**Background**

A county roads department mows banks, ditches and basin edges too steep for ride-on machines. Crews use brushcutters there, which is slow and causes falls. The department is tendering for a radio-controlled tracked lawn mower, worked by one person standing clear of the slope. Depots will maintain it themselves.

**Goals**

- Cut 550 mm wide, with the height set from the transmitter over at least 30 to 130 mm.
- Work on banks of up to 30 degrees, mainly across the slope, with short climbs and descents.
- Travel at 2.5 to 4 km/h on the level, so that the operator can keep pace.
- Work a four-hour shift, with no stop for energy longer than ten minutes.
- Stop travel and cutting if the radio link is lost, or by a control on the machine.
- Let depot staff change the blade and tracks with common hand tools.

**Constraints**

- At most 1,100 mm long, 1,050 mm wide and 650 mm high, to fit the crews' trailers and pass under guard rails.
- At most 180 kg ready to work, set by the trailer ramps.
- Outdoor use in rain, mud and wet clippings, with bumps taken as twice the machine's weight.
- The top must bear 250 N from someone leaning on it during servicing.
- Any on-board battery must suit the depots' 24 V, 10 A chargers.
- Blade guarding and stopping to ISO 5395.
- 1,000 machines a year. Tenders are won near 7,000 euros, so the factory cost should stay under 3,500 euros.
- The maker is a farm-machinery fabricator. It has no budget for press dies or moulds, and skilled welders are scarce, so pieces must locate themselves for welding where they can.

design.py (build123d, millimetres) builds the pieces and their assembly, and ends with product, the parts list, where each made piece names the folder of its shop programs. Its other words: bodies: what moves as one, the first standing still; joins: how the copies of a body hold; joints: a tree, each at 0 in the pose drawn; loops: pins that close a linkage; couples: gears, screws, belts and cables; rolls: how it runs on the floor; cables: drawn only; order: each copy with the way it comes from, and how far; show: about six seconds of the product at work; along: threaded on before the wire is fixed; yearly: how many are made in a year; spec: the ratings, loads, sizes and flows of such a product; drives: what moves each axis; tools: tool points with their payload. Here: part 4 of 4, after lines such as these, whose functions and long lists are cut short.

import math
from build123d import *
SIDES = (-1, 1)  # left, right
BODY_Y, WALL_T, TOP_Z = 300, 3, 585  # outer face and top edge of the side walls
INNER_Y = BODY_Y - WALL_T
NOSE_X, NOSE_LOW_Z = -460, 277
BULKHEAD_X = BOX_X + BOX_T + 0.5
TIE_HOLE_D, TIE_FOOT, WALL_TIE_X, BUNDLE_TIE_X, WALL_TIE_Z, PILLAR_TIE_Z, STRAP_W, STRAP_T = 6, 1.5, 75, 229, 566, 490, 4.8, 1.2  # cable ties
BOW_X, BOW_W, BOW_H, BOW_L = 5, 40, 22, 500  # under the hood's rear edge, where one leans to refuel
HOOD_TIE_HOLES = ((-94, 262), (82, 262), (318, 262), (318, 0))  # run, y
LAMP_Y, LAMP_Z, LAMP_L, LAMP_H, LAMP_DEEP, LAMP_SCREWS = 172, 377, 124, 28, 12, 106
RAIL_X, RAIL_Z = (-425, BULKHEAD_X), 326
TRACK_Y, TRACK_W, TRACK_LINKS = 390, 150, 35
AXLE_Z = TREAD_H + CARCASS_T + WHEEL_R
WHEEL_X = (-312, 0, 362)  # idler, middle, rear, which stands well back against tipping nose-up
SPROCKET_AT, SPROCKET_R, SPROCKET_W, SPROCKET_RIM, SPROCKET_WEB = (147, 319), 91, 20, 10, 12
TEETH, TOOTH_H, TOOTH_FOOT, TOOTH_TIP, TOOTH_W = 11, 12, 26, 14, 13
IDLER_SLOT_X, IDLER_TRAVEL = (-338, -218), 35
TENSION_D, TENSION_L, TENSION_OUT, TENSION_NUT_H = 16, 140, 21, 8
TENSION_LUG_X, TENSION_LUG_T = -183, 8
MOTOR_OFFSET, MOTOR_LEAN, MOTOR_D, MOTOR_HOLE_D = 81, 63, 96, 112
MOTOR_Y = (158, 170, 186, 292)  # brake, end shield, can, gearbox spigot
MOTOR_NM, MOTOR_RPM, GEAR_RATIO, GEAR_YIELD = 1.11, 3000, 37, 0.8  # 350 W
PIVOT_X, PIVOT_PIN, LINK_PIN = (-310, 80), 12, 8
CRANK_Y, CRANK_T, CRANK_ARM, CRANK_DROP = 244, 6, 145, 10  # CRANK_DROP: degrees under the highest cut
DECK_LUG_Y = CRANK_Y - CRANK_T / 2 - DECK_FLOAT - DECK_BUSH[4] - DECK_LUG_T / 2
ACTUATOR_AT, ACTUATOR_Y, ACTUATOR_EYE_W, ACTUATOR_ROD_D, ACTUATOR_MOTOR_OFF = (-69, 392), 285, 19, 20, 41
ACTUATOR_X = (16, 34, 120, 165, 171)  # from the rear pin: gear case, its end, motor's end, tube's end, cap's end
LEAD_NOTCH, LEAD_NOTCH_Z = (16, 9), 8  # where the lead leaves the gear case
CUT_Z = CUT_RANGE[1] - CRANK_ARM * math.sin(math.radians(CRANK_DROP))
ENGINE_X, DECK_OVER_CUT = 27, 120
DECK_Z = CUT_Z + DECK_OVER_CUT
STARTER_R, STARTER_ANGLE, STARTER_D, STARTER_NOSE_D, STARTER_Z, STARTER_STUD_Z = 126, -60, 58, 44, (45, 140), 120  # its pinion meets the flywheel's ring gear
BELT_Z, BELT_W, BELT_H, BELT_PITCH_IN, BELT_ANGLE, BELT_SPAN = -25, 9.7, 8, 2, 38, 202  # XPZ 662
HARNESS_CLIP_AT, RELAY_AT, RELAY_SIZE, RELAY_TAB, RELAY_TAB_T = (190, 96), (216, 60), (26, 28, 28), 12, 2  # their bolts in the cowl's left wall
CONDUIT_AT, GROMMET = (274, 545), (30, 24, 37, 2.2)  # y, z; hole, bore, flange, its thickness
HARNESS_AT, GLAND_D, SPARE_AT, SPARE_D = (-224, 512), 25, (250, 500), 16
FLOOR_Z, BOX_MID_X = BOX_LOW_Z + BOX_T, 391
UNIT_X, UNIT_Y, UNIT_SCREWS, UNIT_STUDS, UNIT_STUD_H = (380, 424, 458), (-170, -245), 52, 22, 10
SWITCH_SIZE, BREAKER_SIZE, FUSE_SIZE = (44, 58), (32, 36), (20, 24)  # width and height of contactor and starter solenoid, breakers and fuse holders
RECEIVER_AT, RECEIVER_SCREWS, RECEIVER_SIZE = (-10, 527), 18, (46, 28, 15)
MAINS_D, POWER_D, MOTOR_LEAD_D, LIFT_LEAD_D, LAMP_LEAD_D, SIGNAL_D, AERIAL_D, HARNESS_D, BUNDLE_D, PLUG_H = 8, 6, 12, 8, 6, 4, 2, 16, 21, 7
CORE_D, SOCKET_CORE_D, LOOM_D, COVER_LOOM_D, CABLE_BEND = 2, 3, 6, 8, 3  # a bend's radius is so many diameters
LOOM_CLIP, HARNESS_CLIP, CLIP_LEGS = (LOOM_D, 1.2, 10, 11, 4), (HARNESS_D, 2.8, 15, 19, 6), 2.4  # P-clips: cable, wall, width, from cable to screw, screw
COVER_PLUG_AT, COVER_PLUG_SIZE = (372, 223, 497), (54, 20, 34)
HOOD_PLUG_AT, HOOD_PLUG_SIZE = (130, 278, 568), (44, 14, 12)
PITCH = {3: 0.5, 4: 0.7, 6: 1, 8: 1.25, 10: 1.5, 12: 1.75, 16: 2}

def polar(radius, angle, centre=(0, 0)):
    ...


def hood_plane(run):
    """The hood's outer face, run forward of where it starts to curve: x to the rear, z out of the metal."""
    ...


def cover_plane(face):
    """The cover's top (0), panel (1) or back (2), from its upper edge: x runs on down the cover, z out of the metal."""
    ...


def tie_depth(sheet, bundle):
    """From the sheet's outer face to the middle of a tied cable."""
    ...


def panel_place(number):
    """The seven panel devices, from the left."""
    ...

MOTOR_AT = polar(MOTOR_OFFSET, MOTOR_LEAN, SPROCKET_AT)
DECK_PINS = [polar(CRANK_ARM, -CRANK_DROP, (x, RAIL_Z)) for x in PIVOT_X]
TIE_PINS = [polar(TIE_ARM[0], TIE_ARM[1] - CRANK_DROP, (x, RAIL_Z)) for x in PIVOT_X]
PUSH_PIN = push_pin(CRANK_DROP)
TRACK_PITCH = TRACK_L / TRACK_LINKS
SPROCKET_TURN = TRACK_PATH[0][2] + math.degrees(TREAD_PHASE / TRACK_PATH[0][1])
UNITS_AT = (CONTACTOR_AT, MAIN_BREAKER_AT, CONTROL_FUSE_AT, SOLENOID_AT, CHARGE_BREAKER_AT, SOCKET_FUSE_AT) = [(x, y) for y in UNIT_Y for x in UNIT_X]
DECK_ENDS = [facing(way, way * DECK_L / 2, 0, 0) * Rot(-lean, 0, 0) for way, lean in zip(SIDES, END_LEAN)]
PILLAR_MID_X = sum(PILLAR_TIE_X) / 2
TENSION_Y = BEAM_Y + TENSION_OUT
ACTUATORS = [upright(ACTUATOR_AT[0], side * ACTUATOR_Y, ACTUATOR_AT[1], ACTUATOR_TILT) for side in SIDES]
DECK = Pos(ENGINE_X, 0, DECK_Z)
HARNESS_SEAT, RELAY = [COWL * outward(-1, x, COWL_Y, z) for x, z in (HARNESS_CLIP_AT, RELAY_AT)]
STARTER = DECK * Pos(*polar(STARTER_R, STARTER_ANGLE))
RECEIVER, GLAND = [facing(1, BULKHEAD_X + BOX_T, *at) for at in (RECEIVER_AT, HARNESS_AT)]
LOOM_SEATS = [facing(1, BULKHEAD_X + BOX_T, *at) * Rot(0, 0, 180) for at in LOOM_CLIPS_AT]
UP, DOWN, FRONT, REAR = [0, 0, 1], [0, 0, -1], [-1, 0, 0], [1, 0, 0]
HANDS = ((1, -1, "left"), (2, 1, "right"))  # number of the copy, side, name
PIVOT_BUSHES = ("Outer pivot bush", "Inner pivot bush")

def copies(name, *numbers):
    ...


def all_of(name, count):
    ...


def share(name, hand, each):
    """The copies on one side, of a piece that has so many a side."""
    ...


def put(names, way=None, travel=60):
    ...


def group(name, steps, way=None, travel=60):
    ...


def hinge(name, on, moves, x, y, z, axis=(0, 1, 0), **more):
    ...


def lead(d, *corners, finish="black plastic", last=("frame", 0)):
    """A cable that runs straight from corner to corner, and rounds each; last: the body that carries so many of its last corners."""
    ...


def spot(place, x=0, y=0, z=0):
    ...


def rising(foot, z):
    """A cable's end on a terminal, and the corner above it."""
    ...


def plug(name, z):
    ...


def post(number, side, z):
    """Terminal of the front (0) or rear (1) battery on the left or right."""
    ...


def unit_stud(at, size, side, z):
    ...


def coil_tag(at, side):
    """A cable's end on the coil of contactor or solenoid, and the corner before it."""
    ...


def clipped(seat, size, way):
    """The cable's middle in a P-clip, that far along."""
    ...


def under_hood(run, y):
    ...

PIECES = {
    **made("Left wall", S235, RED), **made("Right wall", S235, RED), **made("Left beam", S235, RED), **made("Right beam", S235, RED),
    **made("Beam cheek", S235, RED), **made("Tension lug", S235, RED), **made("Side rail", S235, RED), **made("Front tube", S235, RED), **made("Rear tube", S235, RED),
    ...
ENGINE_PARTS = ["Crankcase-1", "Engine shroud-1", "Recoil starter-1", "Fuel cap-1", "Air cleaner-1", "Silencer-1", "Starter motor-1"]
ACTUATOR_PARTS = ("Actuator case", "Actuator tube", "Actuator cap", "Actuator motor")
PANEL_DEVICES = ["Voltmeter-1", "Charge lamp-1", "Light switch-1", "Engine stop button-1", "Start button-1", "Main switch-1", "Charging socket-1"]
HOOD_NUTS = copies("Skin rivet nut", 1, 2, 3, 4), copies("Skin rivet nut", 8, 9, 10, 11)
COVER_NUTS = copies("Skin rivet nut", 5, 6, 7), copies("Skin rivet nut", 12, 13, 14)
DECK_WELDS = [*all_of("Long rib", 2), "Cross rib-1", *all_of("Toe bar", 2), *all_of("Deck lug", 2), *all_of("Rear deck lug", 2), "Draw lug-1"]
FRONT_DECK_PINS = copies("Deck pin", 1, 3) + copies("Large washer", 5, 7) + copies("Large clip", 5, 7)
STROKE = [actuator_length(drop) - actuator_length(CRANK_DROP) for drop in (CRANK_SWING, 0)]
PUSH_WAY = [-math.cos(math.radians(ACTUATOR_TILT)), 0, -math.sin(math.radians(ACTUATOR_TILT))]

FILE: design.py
bodies = {
    "frame": ["Left wall-1"],
    "deck": ["Deck-1", *DECK_WELDS, *all_of("Deck bush", 2), *FRONT_DECK_PINS, *ENGINE_PARTS, *all_of("Engine bolt", 3), "Alternator-1", *all_of("Alternator bolt", 2), *all_of("Alternator nut", 2),
             "Draw bolt-1", "Belt-1", "Belt pan-1", *all_of("Pan rivet nut", 4), *all_of("Pan bolt", 4), "Alternator cowl-1", *all_of("Cowl rivet nut", 4), *all_of("Cowl bolt", 4),
             "Regulator-1", *all_of("Regulator screw", 2), "Harness clip-1", "Ignition relay-1", *all_of("Bracket bolt", 2), *all_of("Bracket nut", 2),
             "Front flap-1", "Rear flap-1", *all_of("Flap strip", 2), *all_of("Flap bolt", 8), *all_of("Flap nut", 8)],
    "blade": ["Crankshaft-1", "Crankshaft key-1", "Engine pulley-1", "Blade adapter-1", *all_of("Blade dowel", 2), "Blade-1", "Blade washer-1", "Blade bolt-1"],
    "alternator rotor": ["Alternator rotor-1", "Alternator key-1", "Alternator pulley-1", "Pulley nut-1"]}
joints, loops, couples, drives = [], [], [], []

# The hood's bow and lugs are spot-welded and the battery pan is plug-welded; all other welds are MAG fillets, stitched on the tray.
joins = [[piece, f"Side rail-{n}", "weld"] for piece in ("Front tube-1", "Box tray-1") for n in (1, 2)] + [["Box tray-1", "Rear tube-1", "weld"], ["Battery pan-1", "Box tray-1", "weld"]]
joins += [[piece, "Hood-1", "weld"] for piece in ("Hood bow-1", *all_of("Hood lug", 8))] + [[piece, "Deck-1", "weld"] for piece in DECK_WELDS] + [[rib, "Cross rib-1", "weld"] for rib in all_of("Long rib", 2)]
joins += [[nut, lug, "crimp"] for nut, lug in zip(HOOD_NUTS[0] + HOOD_NUTS[1], all_of("Hood lug", 8))] + [[nut, "Box cover-1", "crimp"] for nut in COVER_NUTS[0] + COVER_NUTS[1]]
joins += [[nut, "Deck-1", "crimp"] for nut in all_of("Pan rivet nut", 4) + all_of("Cowl rivet nut", 4)]
joins += [[f"Deck bush-{n}", f"Deck lug-{n}", "press"] for n in (1, 2)] + [[f"{name}-{n}", f"Crank hub-{n}", "press"] for name in PIVOT_BUSHES for n in range(1, 5)]
joins += [[dowel_name, "Blade adapter-1", "press"] for dowel_name in all_of("Blade dowel", 2)]
joins += [[f"Lamp lens-{n}", f"Lamp body-{n}", "glue"] for n in (1, 2)]  # bonded by the lamp's maker
joins += [[tie, "Hood-1", "snap"] for tie in all_of("Hood tie", 4)] + [[piece, "Box tray-1", "snap"] for piece in ("Hole plug-1", *all_of("Grommet", 2))]
joins += [[f"Bearing outer ring-{n}", f"Wheel-{(n + 1) // 2}", "press"] for n in range(1, 13)]
joins += [[f"{clip}-{n}", f"{seat}-{n}", "snap"] for clip, seat in (("Circlip", "Wheel"), ("Axle shim", "Axle")) for n in range(1, 7)]
joins += [["Bar pad-1", "Battery bar-1", "glue"], ["Pan liner-1", "Battery pan-1", "glue"], ["Stop plate-1", "Box cover-1", "glue"]]
# Flange bolts and nuts lock by their serrations, nuts over rubber by a nylon ring; the small screws go in with thread locker.
joins += [[f"Terminal boot-{n}", f"Battery-{(n + 1) // 2}", "press"] for n in range(1, 5)]

chassis_steps, running_steps, lift_steps, hanging_steps = [], [], [], []
for n, side, hand in HANDS:
    out, inn, wall, beam = [0, side, 0], [0, -side, 0], f"{hand.capitalize()} wall-1", f"{hand.capitalize()} beam-1"
    idler, (front, rear) = 3 * n - 2, (2 * n - 1, 2 * n)
    joins += [[piece, wall, "weld"] for piece in (beam, f"Side rail-{n}", "Rear tube-1", "Box tray-1", *share("Wall post", n, 2), *share("Ledge", n, 3))]
    joins += [[piece, other, "weld"] for piece in share("Wall post", n, 2) for other in (f"Side rail-{n}", f"Beam cheek-{n}")]
    joins += [[f"Beam cheek-{n}", beam, "weld"], [f"Tension lug-{n}", beam, "weld"], [f"Actuator bracket-{n}", f"Side rail-{n}", "weld"], [f"Tension rod-{n}", f"Tension shoe-{n}", "weld"],
              [f"Crank hub-{front}", f"Front crank-{n}", "weld"], [f"Crank hub-{rear}", f"Rear crank-{n}", "weld"]]
    joins += [[f"{tie}-{n}", wall, "snap"] for tie in ("Wall tie", "Bundle tie")] + [[f"Pillar tie-{n}", wall, "tie"], [f"Box vent-{n}", wall, "glue"]]
    joins += [[spacer_name, plate, "weld"] for spacer_name in share("Crank spacer", n, 2) for plate in (f"Front crank-{n}", f"Crank cheek-{n}")]

    bodies[f"{hand} sprocket"] = [f"{name}-{n}" for name in ("Drive shaft", "Sprocket key", "Sprocket", "Sprocket washer", "Sprocket nut")]
    bodies[f"{hand} idler carriage"] = [f"Tension shoe-{n}", f"Tension rod-{n}", *share("Bearing inner ring", idler, 2), *[f"{name}-{idler}" for name in ("Axle", "Axle sleeve", "Axle shim", "Outer axle bolt", "Inner axle bolt")]]
    bodies[f"{hand} tension nuts"] = share("Tension nut", n, 2)
    bodies[f"{hand} front crank"] = [f"Front crank-{n}", f"Crank cheek-{n}", *share("Crank spacer", n, 2), *[f"{name}-{front}" for name in ("Crank hub", *PIVOT_BUSHES)], f"Rod pin-{n}", f"Small washer-{4 + n}", f"Small clip-{4 + n}"]
    bodies[f"{hand} rear crank"] = [f"Rear crank-{n}", *[f"{name}-{rear}" for name in ("Crank hub", *PIVOT_BUSHES, "Deck pin")], f"Large washer-{4 + rear}", f"Large clip-{4 + rear}"]
    bodies[f"{hand} tie"] = [f"Tie rod-{n}", *[copy for name in ("Fork", "Fork nut", "Fork pin", "Small washer", "Small clip") for copy in share(name, n, 2)]]
    bodies[f"{hand} actuator"] = [f"{name}-{n}" for name in ACTUATOR_PARTS]
    bodies[f"{hand} actuator rod"] = [f"Actuator rod-{n}"]

    joints += [hinge(f"{hand} drive", "frame", f"{hand} sprocket", SPROCKET_AT[0], side * TRACK_Y, SPROCKET_AT[1], (0, -1, 0)),
               hinge(f"{hand} tension nuts", "frame", f"{hand} tension nuts", TENSION_LUG_X, side * TENSION_Y, AXLE_Z, (1, 0, 0), range=[-360 * IDLER_TRAVEL / PITCH[TENSION_D], 0]),  # two lock nuts: one sets, the other is then drawn tight
               {"name": f"{hand} idler slide", "type": "slide", "on": "frame", "moves": f"{hand} idler carriage", "at": [WHEEL_X[0], side * TRACK_Y, AXLE_Z], "axis": REAR, "range": [0, IDLER_TRAVEL]},  # with the axle bolts slack; the slot leaves 25 more forward for a stretched track
               hinge(f"{hand} actuator swing", "frame", f"{hand} actuator", ACTUATOR_AT[0], side * ACTUATOR_Y, ACTUATOR_AT[1]),
               {"name": f"{hand} lift", "type": "slide", "on": f"{hand} actuator", "moves": f"{hand} actuator rod", "at": [PUSH_PIN[0], side * ACTUATOR_Y, PUSH_PIN[1]], "axis": PUSH_WAY, "range": STROKE},
               hinge(f"{hand} front crank", "frame", f"{hand} front crank", PIVOT_X[0], side * CRANK_Y, RAIL_Z),
               hinge(f"{hand} rear crank", "frame", f"{hand} rear crank", PIVOT_X[1], side * CRANK_Y, RAIL_Z),
               hinge(f"{hand} tie", f"{hand} front crank", f"{hand} tie", TIE_PINS[0][0], side * CRANK_Y, TIE_PINS[0][1])]
    couples += [{"follows": f"{hand} idler slide", "drive": f"{hand} tension nuts", "ratio": -PITCH[TENSION_D] / 360, "between": [f"Tension rod-{n}", nut]} for nut in share("Tension nut", n, 2)]
    loops += [{"between": [f"{hand} {a}", b], "at": [x, side * y, z], "axis": [0, 1, 0]} for a, b, (x, z), y in (
        ("actuator rod", f"{hand} front crank", PUSH_PIN, ACTUATOR_Y), ("tie", f"{hand} rear crank", TIE_PINS[1], CRANK_Y))]
    loops += [{"between": ["deck", f"{hand} rear crank"], "at": [DECK_PINS[1][0], side * DECK_LUG_Y, DECK_PINS[1][1]], "axis": [0, 1, 0], "type": "slot", "along": REAR}]
    drives += [{"joint": f"{hand} drive", "by": [f"Gearbox-{n}", f"Drive shaft-{n}"], "rated": round(MOTOR_NM * GEAR_RATIO * GEAR_YIELD), "peak": 66, "speed": round(6 * MOTOR_RPM / GEAR_RATIO), "brake": True},
               {"joint": f"{hand} lift", "by": [f"Actuator tube-{n}", f"Actuator rod-{n}"], "rated": 1500, "peak": 1500, "speed": 6, "brake": True}]  # the lift's brake is its self-locking screw

    chassis_steps += [{"group": f"{hand} side", "steps": [put(wall), put(f"Side rail-{n}", inn), put([f"Actuator bracket-{n}", *share("Wall post", n, 2), *share("Ledge", n, 3)], inn),
                                                         put(beam, out), put(f"Beam cheek-{n}", DOWN), put(f"Tension lug-{n}", out)]}]
    for number, x, role in zip(range(idler, idler + 3), WHEEL_X, ("idler", "middle wheel", "rear wheel")):
        name = f"{hand} {role}"
        bodies[name] = [f"Wheel-{number}", f"Circlip-{number}", *share("Bearing outer ring", number, 2)]
        joints += [hinge(name, f"{hand} idler carriage" if number == idler else "frame", name, x, side * TRACK_Y, AXLE_Z, (0, -1, 0))]
        couples += [{"follows": name, "drive": f"{hand} drive", "between": [f"Wheel-{number}", f"Sprocket-{n}"], "belt": f"Track-{n}"}]
        running_steps += group(name, [put(f"Wheel-{number}"), *[put([f"Bearing outer ring-{k}", f"Bearing inner ring-{k}"], out) for k in (2 * number - 1, 2 * number)],
                                      put(f"Circlip-{number}", out), put(f"Axle-{number}", inn, 80), put(f"Axle sleeve-{number}", out)], FRONT if number == idler else DOWN, 170)
        running_steps += [put(f"Axle shim-{number}", DOWN)]
        if number == idler:
            running_steps += group(f"{hand} tensioner", [put(f"Tension shoe-{n}"), put(f"Tension rod-{n}", REAR), put(f"Tension nut-{front}", REAR, 80)], FRONT, 200) + [put(f"Tension nut-{rear}", REAR)]
        running_steps += [put(f"Inner axle bolt-{number}", inn, 30), put(f"Outer axle bolt-{number}", out)]
    key_way = polar(1, SPROCKET_TURN)
    running_steps += [put(share("Pivot pin", n, 2), out, 110)]
    running_steps += group(f"{hand} gearmotor", [put([f"{name}-{n}" for name in ("Gearbox", "Motor can", "Motor end shield", "Motor brake", "Drive shaft")]), put(f"Sprocket key-{n}", (key_way[0], 0, key_way[1]), 20)], out, 250)
    running_steps += [put(share("Gearbox bolt", n, 4), inn, 200), put(f"Sprocket-{n}", out), put(f"Sprocket washer-{n}", out), put(f"Sprocket nut-{n}", out), 
                      {"put": [f"Track-{n}"], "in_place": "wound"}]  # the endless track is levered on with the idler drawn back

    lift_steps += group(f"{hand} front crank", [put(f"Front crank-{n}"), put(f"Crank hub-{front}", out), put(share("Crank spacer", n, 2), out), put(f"Crank cheek-{n}", out), 
                                                put(f"Outer pivot bush-{front}", out), put(f"Inner pivot bush-{front}", inn)], inn, 120)
    lift_steps += group(f"{hand} rear crank", [put(f"Rear crank-{n}"), put(f"Crank hub-{rear}", out), put(f"Outer pivot bush-{rear}", out), put(f"Inner pivot bush-{rear}", inn)], inn, 120)
    lift_steps += [put(share("Large washer", n, 2), inn), put(share("Large clip", n, 2), FRONT, 40), put([f"Wall tie-{n}", f"Bundle tie-{n}"], inn), put(f"Box vent-{n}", out), {"put": [f"Pillar tie-{n}"], "in_place": "tied"},
                   {"put": [f"{name}-{n}" for name in (*ACTUATOR_PARTS, "Actuator rod")], "path": [[0, 0, 50], [0, -side * 110, 0], [0, 0, 200]]},
                   put([f"Rod pin-{n}", f"Actuator pin-{n}"], out, 90), put(copies("Small washer", 4 + n, 6 + n), inn), put(f"Small clip-{4 + n}", REAR, 30), put(f"Small clip-{6 + n}", UP, 30)]
    hanging_steps += [put(share("Deck pin", n, 2), out, 30), {"put": share("Large washer", n + 2, 2), "path": [[0, -side * 15, 0], [30, 0, 0], [0, 0, 320]]}, put(share("Large clip", n + 2, 2), FRONT, 40)]
    hanging_steps += group(f"{hand} tie", [put(f"Tie rod-{n}"), put(f"Fork nut-{front}", FRONT), put(f"Fork nut-{rear}", REAR), put(f"Fork-{front}", FRONT), put(f"Fork-{rear}", REAR)], UP, 200)
    hanging_steps += [put(share("Fork pin", n, 2), out, 25), put(share("Small washer", n, 2), inn, 20), put(share("Small clip", n, 2), UP, 30)]

joints += [hinge("deck", "left front crank", "deck", DECK_PINS[0][0], -CRANK_Y, DECK_PINS[0][1]),
           hinge("blade", "deck", "blade", ENGINE_X, 0, DECK_Z, DOWN), hinge("alternator", "deck", "alternator rotor", ENGINE_X + BELT_SPAN, 0, DECK_Z, DOWN)]
loops += [{"between": ["right front crank", "deck"], "at": [DECK_PINS[0][0], CRANK_Y, DECK_PINS[0][1]], "axis": [0, 1, 0]}]
couples += [{"follows": "alternator", "drive": "blade", "between": ["Alternator pulley-1", "Engine pulley-1"], "belt": "Belt-1"}]
drives += [{"joint": "blade", "by": ["Crankcase-1", "Crankshaft-1"], "rated": 11, "peak": 12, "speed": 6 * 3000}]

LEFT, RIGHT, PANEL_OUT = [0, -1, 0], [0, 1, 0], cover_plane(1).z_dir
flap_steps = [step for n, flap, out in ((1, "Front flap-1", Plane(DECK_ENDS[0]).z_dir), (2, "Rear flap-1", Plane(DECK_ENDS[1]).z_dir))
              for step in (put(flap, out), put(f"Flap strip-{n}", out), put(share("Flap bolt", n, 4), out), put(share("Flap nut", n, 4), -out, 20))]
cowl_steps = [put("Alternator cowl-1"), put("Regulator-1", RIGHT), put(all_of("Regulator screw", 2), LEFT, 20),
              put(["Harness clip-1", "Ignition relay-1"], LEFT), put(all_of("Bracket bolt", 2), LEFT), put(all_of("Bracket nut", 2), RIGHT, 25)]
deck_steps = [put("Deck-1"), put(all_of("Long rib", 2), DOWN, 130), put("Cross rib-1", DOWN, 130), put(all_of("Toe bar", 2), DOWN), put([*all_of("Deck lug", 2), *all_of("Rear deck lug", 2), "Draw lug-1"], UP),
              put("Deck bush-1", LEFT), put("Deck bush-2", RIGHT), put(all_of("Pan rivet nut", 4), DOWN), put(all_of("Cowl rivet nut", 4), UP),
              put(["Alternator-1", "Alternator rotor-1"], UP), put(all_of("Alternator bolt", 2), DOWN), put(all_of("Alternator nut", 2), UP, 140),
              put([*ENGINE_PARTS, "Crankshaft-1"], UP, 200), put(all_of("Engine bolt", 3), DOWN), put(["Crankshaft key-1", "Alternator key-1"], REAR, 20),
              put(["Engine pulley-1", "Alternator pulley-1"], DOWN, 90), put("Pulley nut-1", DOWN), {"put": ["Belt-1"], "in_place": "wound"},  # it slips on with the alternator slid forward
              put("Draw bolt-1", REAR), *group("cowl", cowl_steps, REAR, 160), put(all_of("Cowl bolt", 4), UP, 25), *flap_steps,
              put("Belt pan-1", DOWN, 130), put(all_of("Pan bolt", 4), DOWN), *group("adapter", [put("Blade adapter-1"), put(all_of("Blade dowel", 2), DOWN)], DOWN, 90),
              put("Blade-1", DOWN), put("Blade washer-1", DOWN), put("Blade bolt-1", DOWN)]
board_steps = [put("Heat sink-1"), put("Thermal pad-1", UP), put("Thermal pad-2", DOWN), put("Control board-1", UP), put(copies("Board screw", 9, 10, 11), UP)]
box_steps = [put(all_of("Standoff", 8), UP, 300), *group("board", board_steps, UP, 300), put(all_of("Sink screw", 2), DOWN), put(all_of("Board screw", 8), UP, 300),
             put(["Contactor-1", "Starter solenoid-1", "Main breaker-1", "Charge breaker-1", "Control fuse-1", "Socket fuse-1"], UP, 300), put(all_of("Unit screw", 12), DOWN),
             put(all_of("Battery stud", 2), UP, 300), put(copies("Stud nut", 1, 3), UP, 200), put(copies("Stud nut", 2, 4), DOWN), put("Pan liner-1", UP, 300),
             put("Battery-1", UP, 300), put("Battery-2", UP, 300), *group("bar", [put("Battery bar-1"), put("Bar pad-1", DOWN)], UP, 120), put(all_of("Bar nut", 2), UP),
             put(["Cable gland-1", "Receiver-1", *all_of("Loom clip", 2)], REAR, 30), put([*all_of("Receiver screw", 2), *all_of("Clip screw", 2)], REAR, 40),
             put(["Gland nut-1", "Hole plug-1", *all_of("Grommet", 2)], FRONT, 20)]

wiring_steps = [put("Hood plug-1", DOWN, 20), put("Cover plug-1", UP, 120), put(all_of("Terminal boot", 4), UP, 30)]  # they come with the leads, which are laid at this step
cover_steps = [put("Box cover-1"), put(COVER_NUTS[0], LEFT), put(COVER_NUTS[1], RIGHT), put("Stop plate-1", PANEL_OUT), put(PANEL_DEVICES, PANEL_OUT), put(["Voltmeter nut-1", *all_of("Panel nut", 5)], -PANEL_OUT, 45),
               put(all_of("Socket screw", 2), PANEL_OUT), put(all_of("Socket nut", 2), -PANEL_OUT, 20)]
hood_steps = [put("Hood-1"), put("Hood bow-1", DOWN), put(share("Hood lug", 1, 4), LEFT), put(share("Hood lug", 2, 4), RIGHT), put(HOOD_NUTS[0], LEFT), put(HOOD_NUTS[1], RIGHT),
              put(["Lamp body-1", "Lamp lens-1"], FRONT), put(["Lamp body-2", "Lamp lens-2"], FRONT), put(all_of("Lamp screw", 4), FRONT), put(all_of("Lamp nut", 4), REAR),
              *[put(f"Hood tie-{n}", -hood_plane(run).z_dir, 20) for n, (run, _) in enumerate(HOOD_TIE_HOLES, 1)]]
order = [*chassis_steps, put("@left side"), put(["Front tube-1", "Rear tube-1"], RIGHT), put("Box tray-1", RIGHT, 620), put("Battery pan-1", UP, 300), put("@right side", RIGHT),
         *running_steps, *lift_steps, *box_steps, *group("deck", deck_steps, DOWN, 520), *hanging_steps, *wiring_steps,
         *group("cover", cover_steps, UP, 300), *group("hood", hood_steps, UP, 320), put(share("Skin bolt", 1, 7), LEFT), put(share("Skin bolt", 2, 7), RIGHT)]

# Electrics
# Rails: 24 V, 83 A at most, from two batteries in series through the 100 A breaker and the contactor, in 16 mm2 to the board's M5 studs.
#        AUX, 24 V behind the board's 4 A fuse, for logic, gate drivers, brakes, lamps and the coils of all relays; 12 V and 5 V are made from it.
#        28 V, 30 A from the alternator through its regulator and the charge breaker. 24 V, 10 A from the depot's charger; socket, fuse, plug and the 2.5 mm2 leads are for 15 A.
#        The regulator has 10 mm2 for plus and for minus, since cowl and deck are coated and carry no current, and a core of the harness for the charge lamp.
# Main switch and stop button latch, and have two poles each: one lies in the contactor's coil behind the 3 A fuse, the other in AUX.
#        So either of them, or a broken lead, cuts the tracks, the lift, the starter and the ignition and sets the brakes, whatever the microcontroller does.
# Track motors, 19 A rated: one MOSFET bridge each, which a shunt and a comparator limit to 38 A; 6 mm2 in the 12 mm conduits. Their brakes, 0.6 A: a low-side switch each.
#        A bridge loses 3 W at rated current and 11 W at the limit, through the heat sink into the steel floor; the box has no fan.
# Lift actuators, 2.5 A each: two relays reverse both; 8 mm conduits. Their end switches are inside. There are no encoders.
# Starter, 70 A for seconds: 10 mm2 from behind the contactor through the solenoid, whose coil lies on AUX. The start button is an input.
# Ignition: the relay on the deck earths the magneto unless AUX and the board hold it open, so a torn harness stops the engine too.
# Receiver: 5 V and four pulse inputs; its aerial hangs in the open bay. Lamps, 0.5 A: the light switch.
# The seven panel devices share one loom, which ends in the cover plug; its loop lets the cover rise 300 before it is unplugged.
# Corrugated conduits are drawn smooth, and a lead with several cores as one cable
RED_WIRE = "red plastic"
LINK_Z, MAINS_Z, THIN_Z, LOOP_Z = 505, 520, 530, 380  # leads cross over the batteries in layers; the cover's loom hangs down beside them
MINUS = post(0, -1, LINK_Z)
cables = [lead(MAINS_D, *post(0, 1, LINK_Z), *post(1, 1, LINK_Z)[::-1], finish=RED_WIRE),
          lead(MAINS_D, *post(1, -1, LINK_Z), *unit_stud(MAIN_BREAKER_AT, BREAKER_SIZE, 1, LINK_Z)[::-1], finish=RED_WIRE),
          lead(MAINS_D, *unit_stud(MAIN_BREAKER_AT, BREAKER_SIZE, -1, 396), *unit_stud(CONTACTOR_AT, SWITCH_SIZE, 1, 396)[::-1], finish=RED_WIRE),
          lead(MAINS_D, *unit_stud(CONTACTOR_AT, SWITCH_SIZE, -1, MAINS_Z), *plug("plus", MAINS_Z)[::-1], finish=RED_WIRE),
          lead(MAINS_D, *MINUS, (377, 20, MAINS_Z), *plug("minus", MAINS_Z)[::-1]),
          lead(POWER_D, *unit_stud(CONTACTOR_AT, SWITCH_SIZE, -1, 392), *unit_stud(SOLENOID_AT, SWITCH_SIZE, 1, 392)[::-1], finish=RED_WIRE),
          lead(POWER_D, *unit_stud(CHARGE_BREAKER_AT, BREAKER_SIZE, 1, 410), *unit_stud(MAIN_BREAKER_AT, BREAKER_SIZE, 1, 410)[::-1], finish=RED_WIRE),
          *[lead(SIGNAL_D, *unit_stud(MAIN_BREAKER_AT, BREAKER_SIZE, -1, 362), *unit_stud(at, FUSE_SIZE, 1, 362)[::-1], finish=RED_WIRE) for at in (CONTROL_FUSE_AT, SOCKET_FUSE_AT)],
          lead(SIGNAL_D, *coil_tag(CONTACTOR_AT, 1), (338, -130, LINK_Z - 8), *post(0, -1, LINK_Z - 8)[::-1]),
          lead(SIGNAL_D, *plug("solenoid", THIN_Z), (350, -140, THIN_Z), (335, -186, 470), (335, -237, 410), *coil_tag(SOLENOID_AT, 1)[::-1]),
          lead(SIGNAL_D, *plug("receiver", RECEIVER_AT[1]), spot(RECEIVER, 60, 0, 8), spot(RECEIVER, RECEIVER_SIZE[0] / 2, 0, 8))]

# From the cover plug, one loom runs along the bulkhead to the fuses and the contactor's coil, and one to the panel
FRONT_PINS, REAR_PINS = [[Vector(COVER_PLUG_AT) + Vector(way * COVER_PLUG_SIZE[0] / 2, 0, up) for up in (0, -10, 10)] for way in SIDES]
IN_CLIPS = [clipped(seat, LOOM_CLIP, 0) for seat in LOOM_SEATS]
LOOM_X = IN_CLIPS[0].X
LOOM_END, BRANCHES = Vector(LOOM_X, -198, 450), [spot(panel_place(number), 0, 16, -52) for number in range(7)]
cables += [lead(LOOM_D, FRONT_PINS[0], (LOOM_X, *COVER_PLUG_AT[1:]), (LOOM_X, -60, IN_CLIPS[0].Z), (LOOM_X, -140, IN_CLIPS[1].Z), *rising(LOOM_END, IN_CLIPS[1].Z)[::-1]),
           lead(SIGNAL_D, *rising(LOOM_END, 426), (UNIT_X[2], -200, 426), *unit_stud(CONTROL_FUSE_AT, FUSE_SIZE, -1, 395)[::-1], finish=RED_WIRE),
           lead(SIGNAL_D, *rising(LOOM_END, 434), (UNIT_X[2], -215, 434), *unit_stud(SOCKET_FUSE_AT, FUSE_SIZE, -1, 400)[::-1], finish=RED_WIRE),
           lead(SIGNAL_D, *rising(LOOM_END, FLOOR_Z + 45), *coil_tag(CONTACTOR_AT, -1)[::-1], finish=RED_WIRE),
           lead(SIGNAL_D, FRONT_PINS[1], FRONT_PINS[1] - Vector(14, 0, 0), (334, 212, 440), *plug("minus", 400)[::-1]),
           lead(LOOM_D, *plug("panel", 400), (318, 240, 470), (318, COVER_PLUG_AT[1], FRONT_PINS[2].Z), FRONT_PINS[2]),
           lead(COVER_LOOM_D, REAR_PINS[0], (436, *COVER_PLUG_AT[1:]), (436, 205, LOOP_Z), (436, 284, LOOP_Z), BRANCHES[6] + Vector(0, 28, 0), BRANCHES[6])]
cables += [lead(COVER_LOOM_D, *ends) for ends in zip(BRANCHES, BRANCHES[1:])]
cables += [lead(SOCKET_CORE_D if number == 6 else CORE_D, *[spot(panel_place(number), side * 3, 0, -deep) for deep in (22 if number == 6 else 33, 52)], branch, finish=colour)
           for number, branch in enumerate(BRANCHES) for side, colour in zip(SIDES, (RED_WIRE, "black plastic"))]

TIED_Y = BODY_Y - tie_depth(WALL_T, LIFT_LEAD_D)
IN_BUNDLE = {"motor": (0, -4.4), "lift": (0, 5.8), "brake": (7.3, 2.3), "lamps": (-7, 2.3)}  # outward and up from its middle


def bundled(side, name, start):
    """From x = start out of the box through the grommet, and through the tie that takes the pull."""
    (out, up), tied = IN_BUNDLE[name], BODY_Y - tie_depth(WALL_T, BUNDLE_D)
    return [(x, side * (y + out), CONDUIT_AT[1] + up) for x, y in ((start, CONDUIT_AT[0]), (BULKHEAD_X - 12, CONDUIT_AT[0]), (BUNDLE_TIE_X + 12, tied), (BUNDLE_TIE_X - 38, tied))]


TO_GROMMET = {("left", "motor"): ([*plug("left motor", 365), (352, 162, 365), (352, 162, 541)], 352), ("right", "motor"): ([*plug("right motor", 365), (392, CONDUIT_AT[0], 365)], 392),
              ("left", "brake"): ([*plug("left brake", 400), (365, 130, 552)], 365), ("right", "brake"): ([*plug("right brake", 440), (365, 210, 440), (378, 284, 450)], 378),
              ("left", "lift"): ([*plug("left lift", 520), (338, 150, 560), (338, -200, 560)], 338), ("right", "lift"): ([*plug("right lift", 380), (365, 244, 465), (365, 244, 560)], 335)}
for n, side, hand in HANDS:
    way_out = {name: [*TO_GROMMET[hand, name][0], *bundled(side, name, TO_GROMMET[hand, name][1])] for name in ("motor", "brake", "lift")}
    motor_top = (MOTOR_AT[0], side * (MOTOR_Y[1] + MOTOR_Y[2]) / 2, MOTOR_AT[1] + MOTOR_D / 2)
    down_pillar = [(PILLAR_MID_X, side * (INNER_Y - LIFT_LEAD_D / 2 - 0.5), PILLAR_TIE_Z + up) for up in (32, -18)]
    cables += [lead(MOTOR_LEAD_D, *way_out["motor"], (176, side * 222, 508), *rising(motor_top, 470)[::-1]),
               lead(SIGNAL_D, *way_out["brake"], (168, side * 280, 535), (164, side * 200, 505), *rising((MOTOR_AT[0] - 20, side * (MOTOR_Y[0] + 6), MOTOR_AT[1] + 34), 465)[::-1]),
               lead(LIFT_LEAD_D, *way_out["lift"], (150, side * TIED_Y, WALL_TIE_Z), (WALL_TIE_X - 20, side * TIED_Y, WALL_TIE_Z), (25, side * 274, 560), (-45, side * 278, 556), *down_pillar),
               lead(SIGNAL_D, down_pillar[-1], (PILLAR_MID_X, side * 292, 460), *[spot(ACTUATORS[n - 1], x, ACTUATOR_MOTOR_OFF, LEAD_NOTCH_Z) for x in (4, -ACTUATOR_X[0] - LEAD_NOTCH[0])], last=(f"{hand} actuator", 2))]

HOOD_TIES = [under_hood(run + way * 12, y) for run, y in HOOD_TIE_HOLES[:3] for way in (-1, 1)]
NOSE_TIE = [under_hood(HOOD_TIE_HOLES[3][0], y) for y in (16, -16)]
HOOD_PLUG_ENDS = [spot(Pos(*HOOD_PLUG_AT), way * HOOD_PLUG_SIZE[0] / 2) for way in (1.5, 1, -1, -1.5)]
cables += [lead(LAMP_LEAD_D, *plug("lamps", 400), (360, 258, 538), *bundled(1, "lamps", 330), *HOOD_PLUG_ENDS[:2]),
           lead(LAMP_LEAD_D, *HOOD_PLUG_ENDS[2:], (70, 276, 558), (34, 262, 560), *HOOD_TIES[:2], under_hood(0, 262), *HOOD_TIES[2:4], under_hood(200, 262), *HOOD_TIES[4:],
                (-450, 262, 462), (-432, 215, 415), (-432, LAMP_Y + 2, LAMP_Z), (NOSE_X, LAMP_Y + 2, LAMP_Z)),
           lead(SIGNAL_D, (NOSE_X, LAMP_Y - 3, LAMP_Z), (-440, LAMP_Y - 3, LAMP_Z), (-430, 50, 480), *NOSE_TIE, (-430, -50, 480), (-440, -LAMP_Y, LAMP_Z), (NOSE_X, -LAMP_Y, LAMP_Z)),
           lead(AERIAL_D, spot(RECEIVER, -RECEIVER_SIZE[0] / 2, 0, 8), spot(RECEIVER, -60, 0, 8), (322, -150, 547), *bundled(-1, "lamps", 322), (160, -256, 550))]

# The harness hangs free between the gland and the clip on the cowl: 440 long, where the lowest cut needs 350
BOX_SPLIT, DECK_SPLIT = spot(GLAND, z=34), clipped(HARNESS_SEAT, HARNESS_CLIP, -16)  # where it parts into its cores
RELAY_BLADES = [spot(RELAY, -RELAY_TAB - RELAY_SIZE[0] - 10, up, RELAY_SIZE[2] / 2 + 8) for up in (8, -8)]
STARTER_STUD = [spot(STARTER, STARTER_D / 2 + UNIT_STUD_H + out, 0, STARTER_STUD_Z) for out in (18, 0)]
ENGINE_EARTH = (82, -38, 100)  # the harness's minus and the regulator's share one bolt on the crankcase


def on_deck(d, *corners, finish="black plastic"):
    """A lead on the deck; plain corners count from the crankshaft."""
    return lead(d, *[corner if isinstance(corner, Vector) else spot(DECK, *corner) for corner in corners], finish=finish, last=("deck", len(corners)))


cables += [lead(HARNESS_D, BOX_SPLIT, (232, *HARNESS_AT), (232, -222, 438), (293, -218, 377), (293, -210, 264), (293, DECK_SPLIT.Y, DECK_SPLIT.Z), DECK_SPLIT, last=("deck", 2)),
           lead(POWER_D, BOX_SPLIT, (UNIT_X[0], *HARNESS_AT), *unit_stud(SOLENOID_AT, SWITCH_SIZE, -1, 450)[::-1], finish=RED_WIRE),
           lead(POWER_D, BOX_SPLIT, (UNIT_X[1], *HARNESS_AT), *unit_stud(CHARGE_BREAKER_AT, BREAKER_SIZE, -1, 450)[::-1], finish=RED_WIRE),
           lead(POWER_D, BOX_SPLIT, (366, *HARNESS_AT), (366, -130, LINK_Z), *MINUS[::-1]),
           lead(SIGNAL_D, BOX_SPLIT, (358, *HARNESS_AT), (358, -190, THIN_Z - 8), (335, -150, THIN_Z), *plug("engine", THIN_Z)[::-1]),
           on_deck(POWER_D, DECK_SPLIT, DECK_SPLIT - Vector(24, 0, 0), *STARTER_STUD, finish=RED_WIRE),
           on_deck(POWER_D, DECK_SPLIT, DECK_SPLIT - Vector(50, 0, 0), ENGINE_EARTH),
           on_deck(POWER_D, DECK_SPLIT, DECK_SPLIT - Vector(48, 0, 0), (126, 92, 124), (176, 92, 124), finish=RED_WIRE),
           on_deck(POWER_D, (176, 92, 113), (104, 92, 113), (104, -16, 103), ENGINE_EARTH),
           on_deck(CORE_D, DECK_SPLIT, DECK_SPLIT - Vector(56, 0, 0), (118, 92, 88), (176, 92, 88)),
           on_deck(POWER_D, (176, 92, 102), (126, 92, 102), (126, 30, 88), (160, 30, 88)),
           on_deck(SIGNAL_D, DECK_SPLIT, DECK_SPLIT - Vector(26, 0, 0), RELAY_BLADES[0] - Vector(20, 0, 0), RELAY_BLADES[0]),
           on_deck(SIGNAL_D, RELAY_BLADES[1], RELAY_BLADES[1] - Vector(50, 0, 0), (112, -20, 80), (112, -20, 152), (102, -18, 160))]

product = {
    "name": "Radio-controlled tracked mower, 550 mm cut",
    "yearly": 1000,
    "pieces": PIECES,
    "bodies": bodies,
    "joins": joins,
    "joints": joints,
    "loops": loops,
    "couples": couples,
    "drives": drives,
    "tools": [{"on": "Blade-1", "at": [ENGINE_X, 0, CUT_Z], "payload_kg": 0}],
    "rolls": {"along": FRONT, "wheels": []},
    "cables": cables,
    "order": order,
    "show": [{"move": {"left lift": STROKE[0] + 10, "right lift": STROKE[0] + 10, "blade": 1080}, "seconds": 1.5},
             {"move": {"left drive": 360, "right drive": 360, "roll": TEETH * TRACK_PITCH, "blade": 3960}, "seconds": 3, "steady": True},
             {"move": {"left lift": STROKE[1], "right lift": STROKE[1], "blade": 5040}, "seconds": 1.5}],
    "spec": {"size": [955, 940, TOP_Z], "grams": 162000, "volts": 24, "watts": 1100,
             "loads": [*[{"joint": drive["joint"], "newtons" if "lift" in drive["joint"] else "newton_metres": drive["peak"]} for drive in drives],
                       {"on": "Hood-1", "newtons": 250, "way": DOWN, "at": [BOW_X, 0, TOP_Z]}]},
}
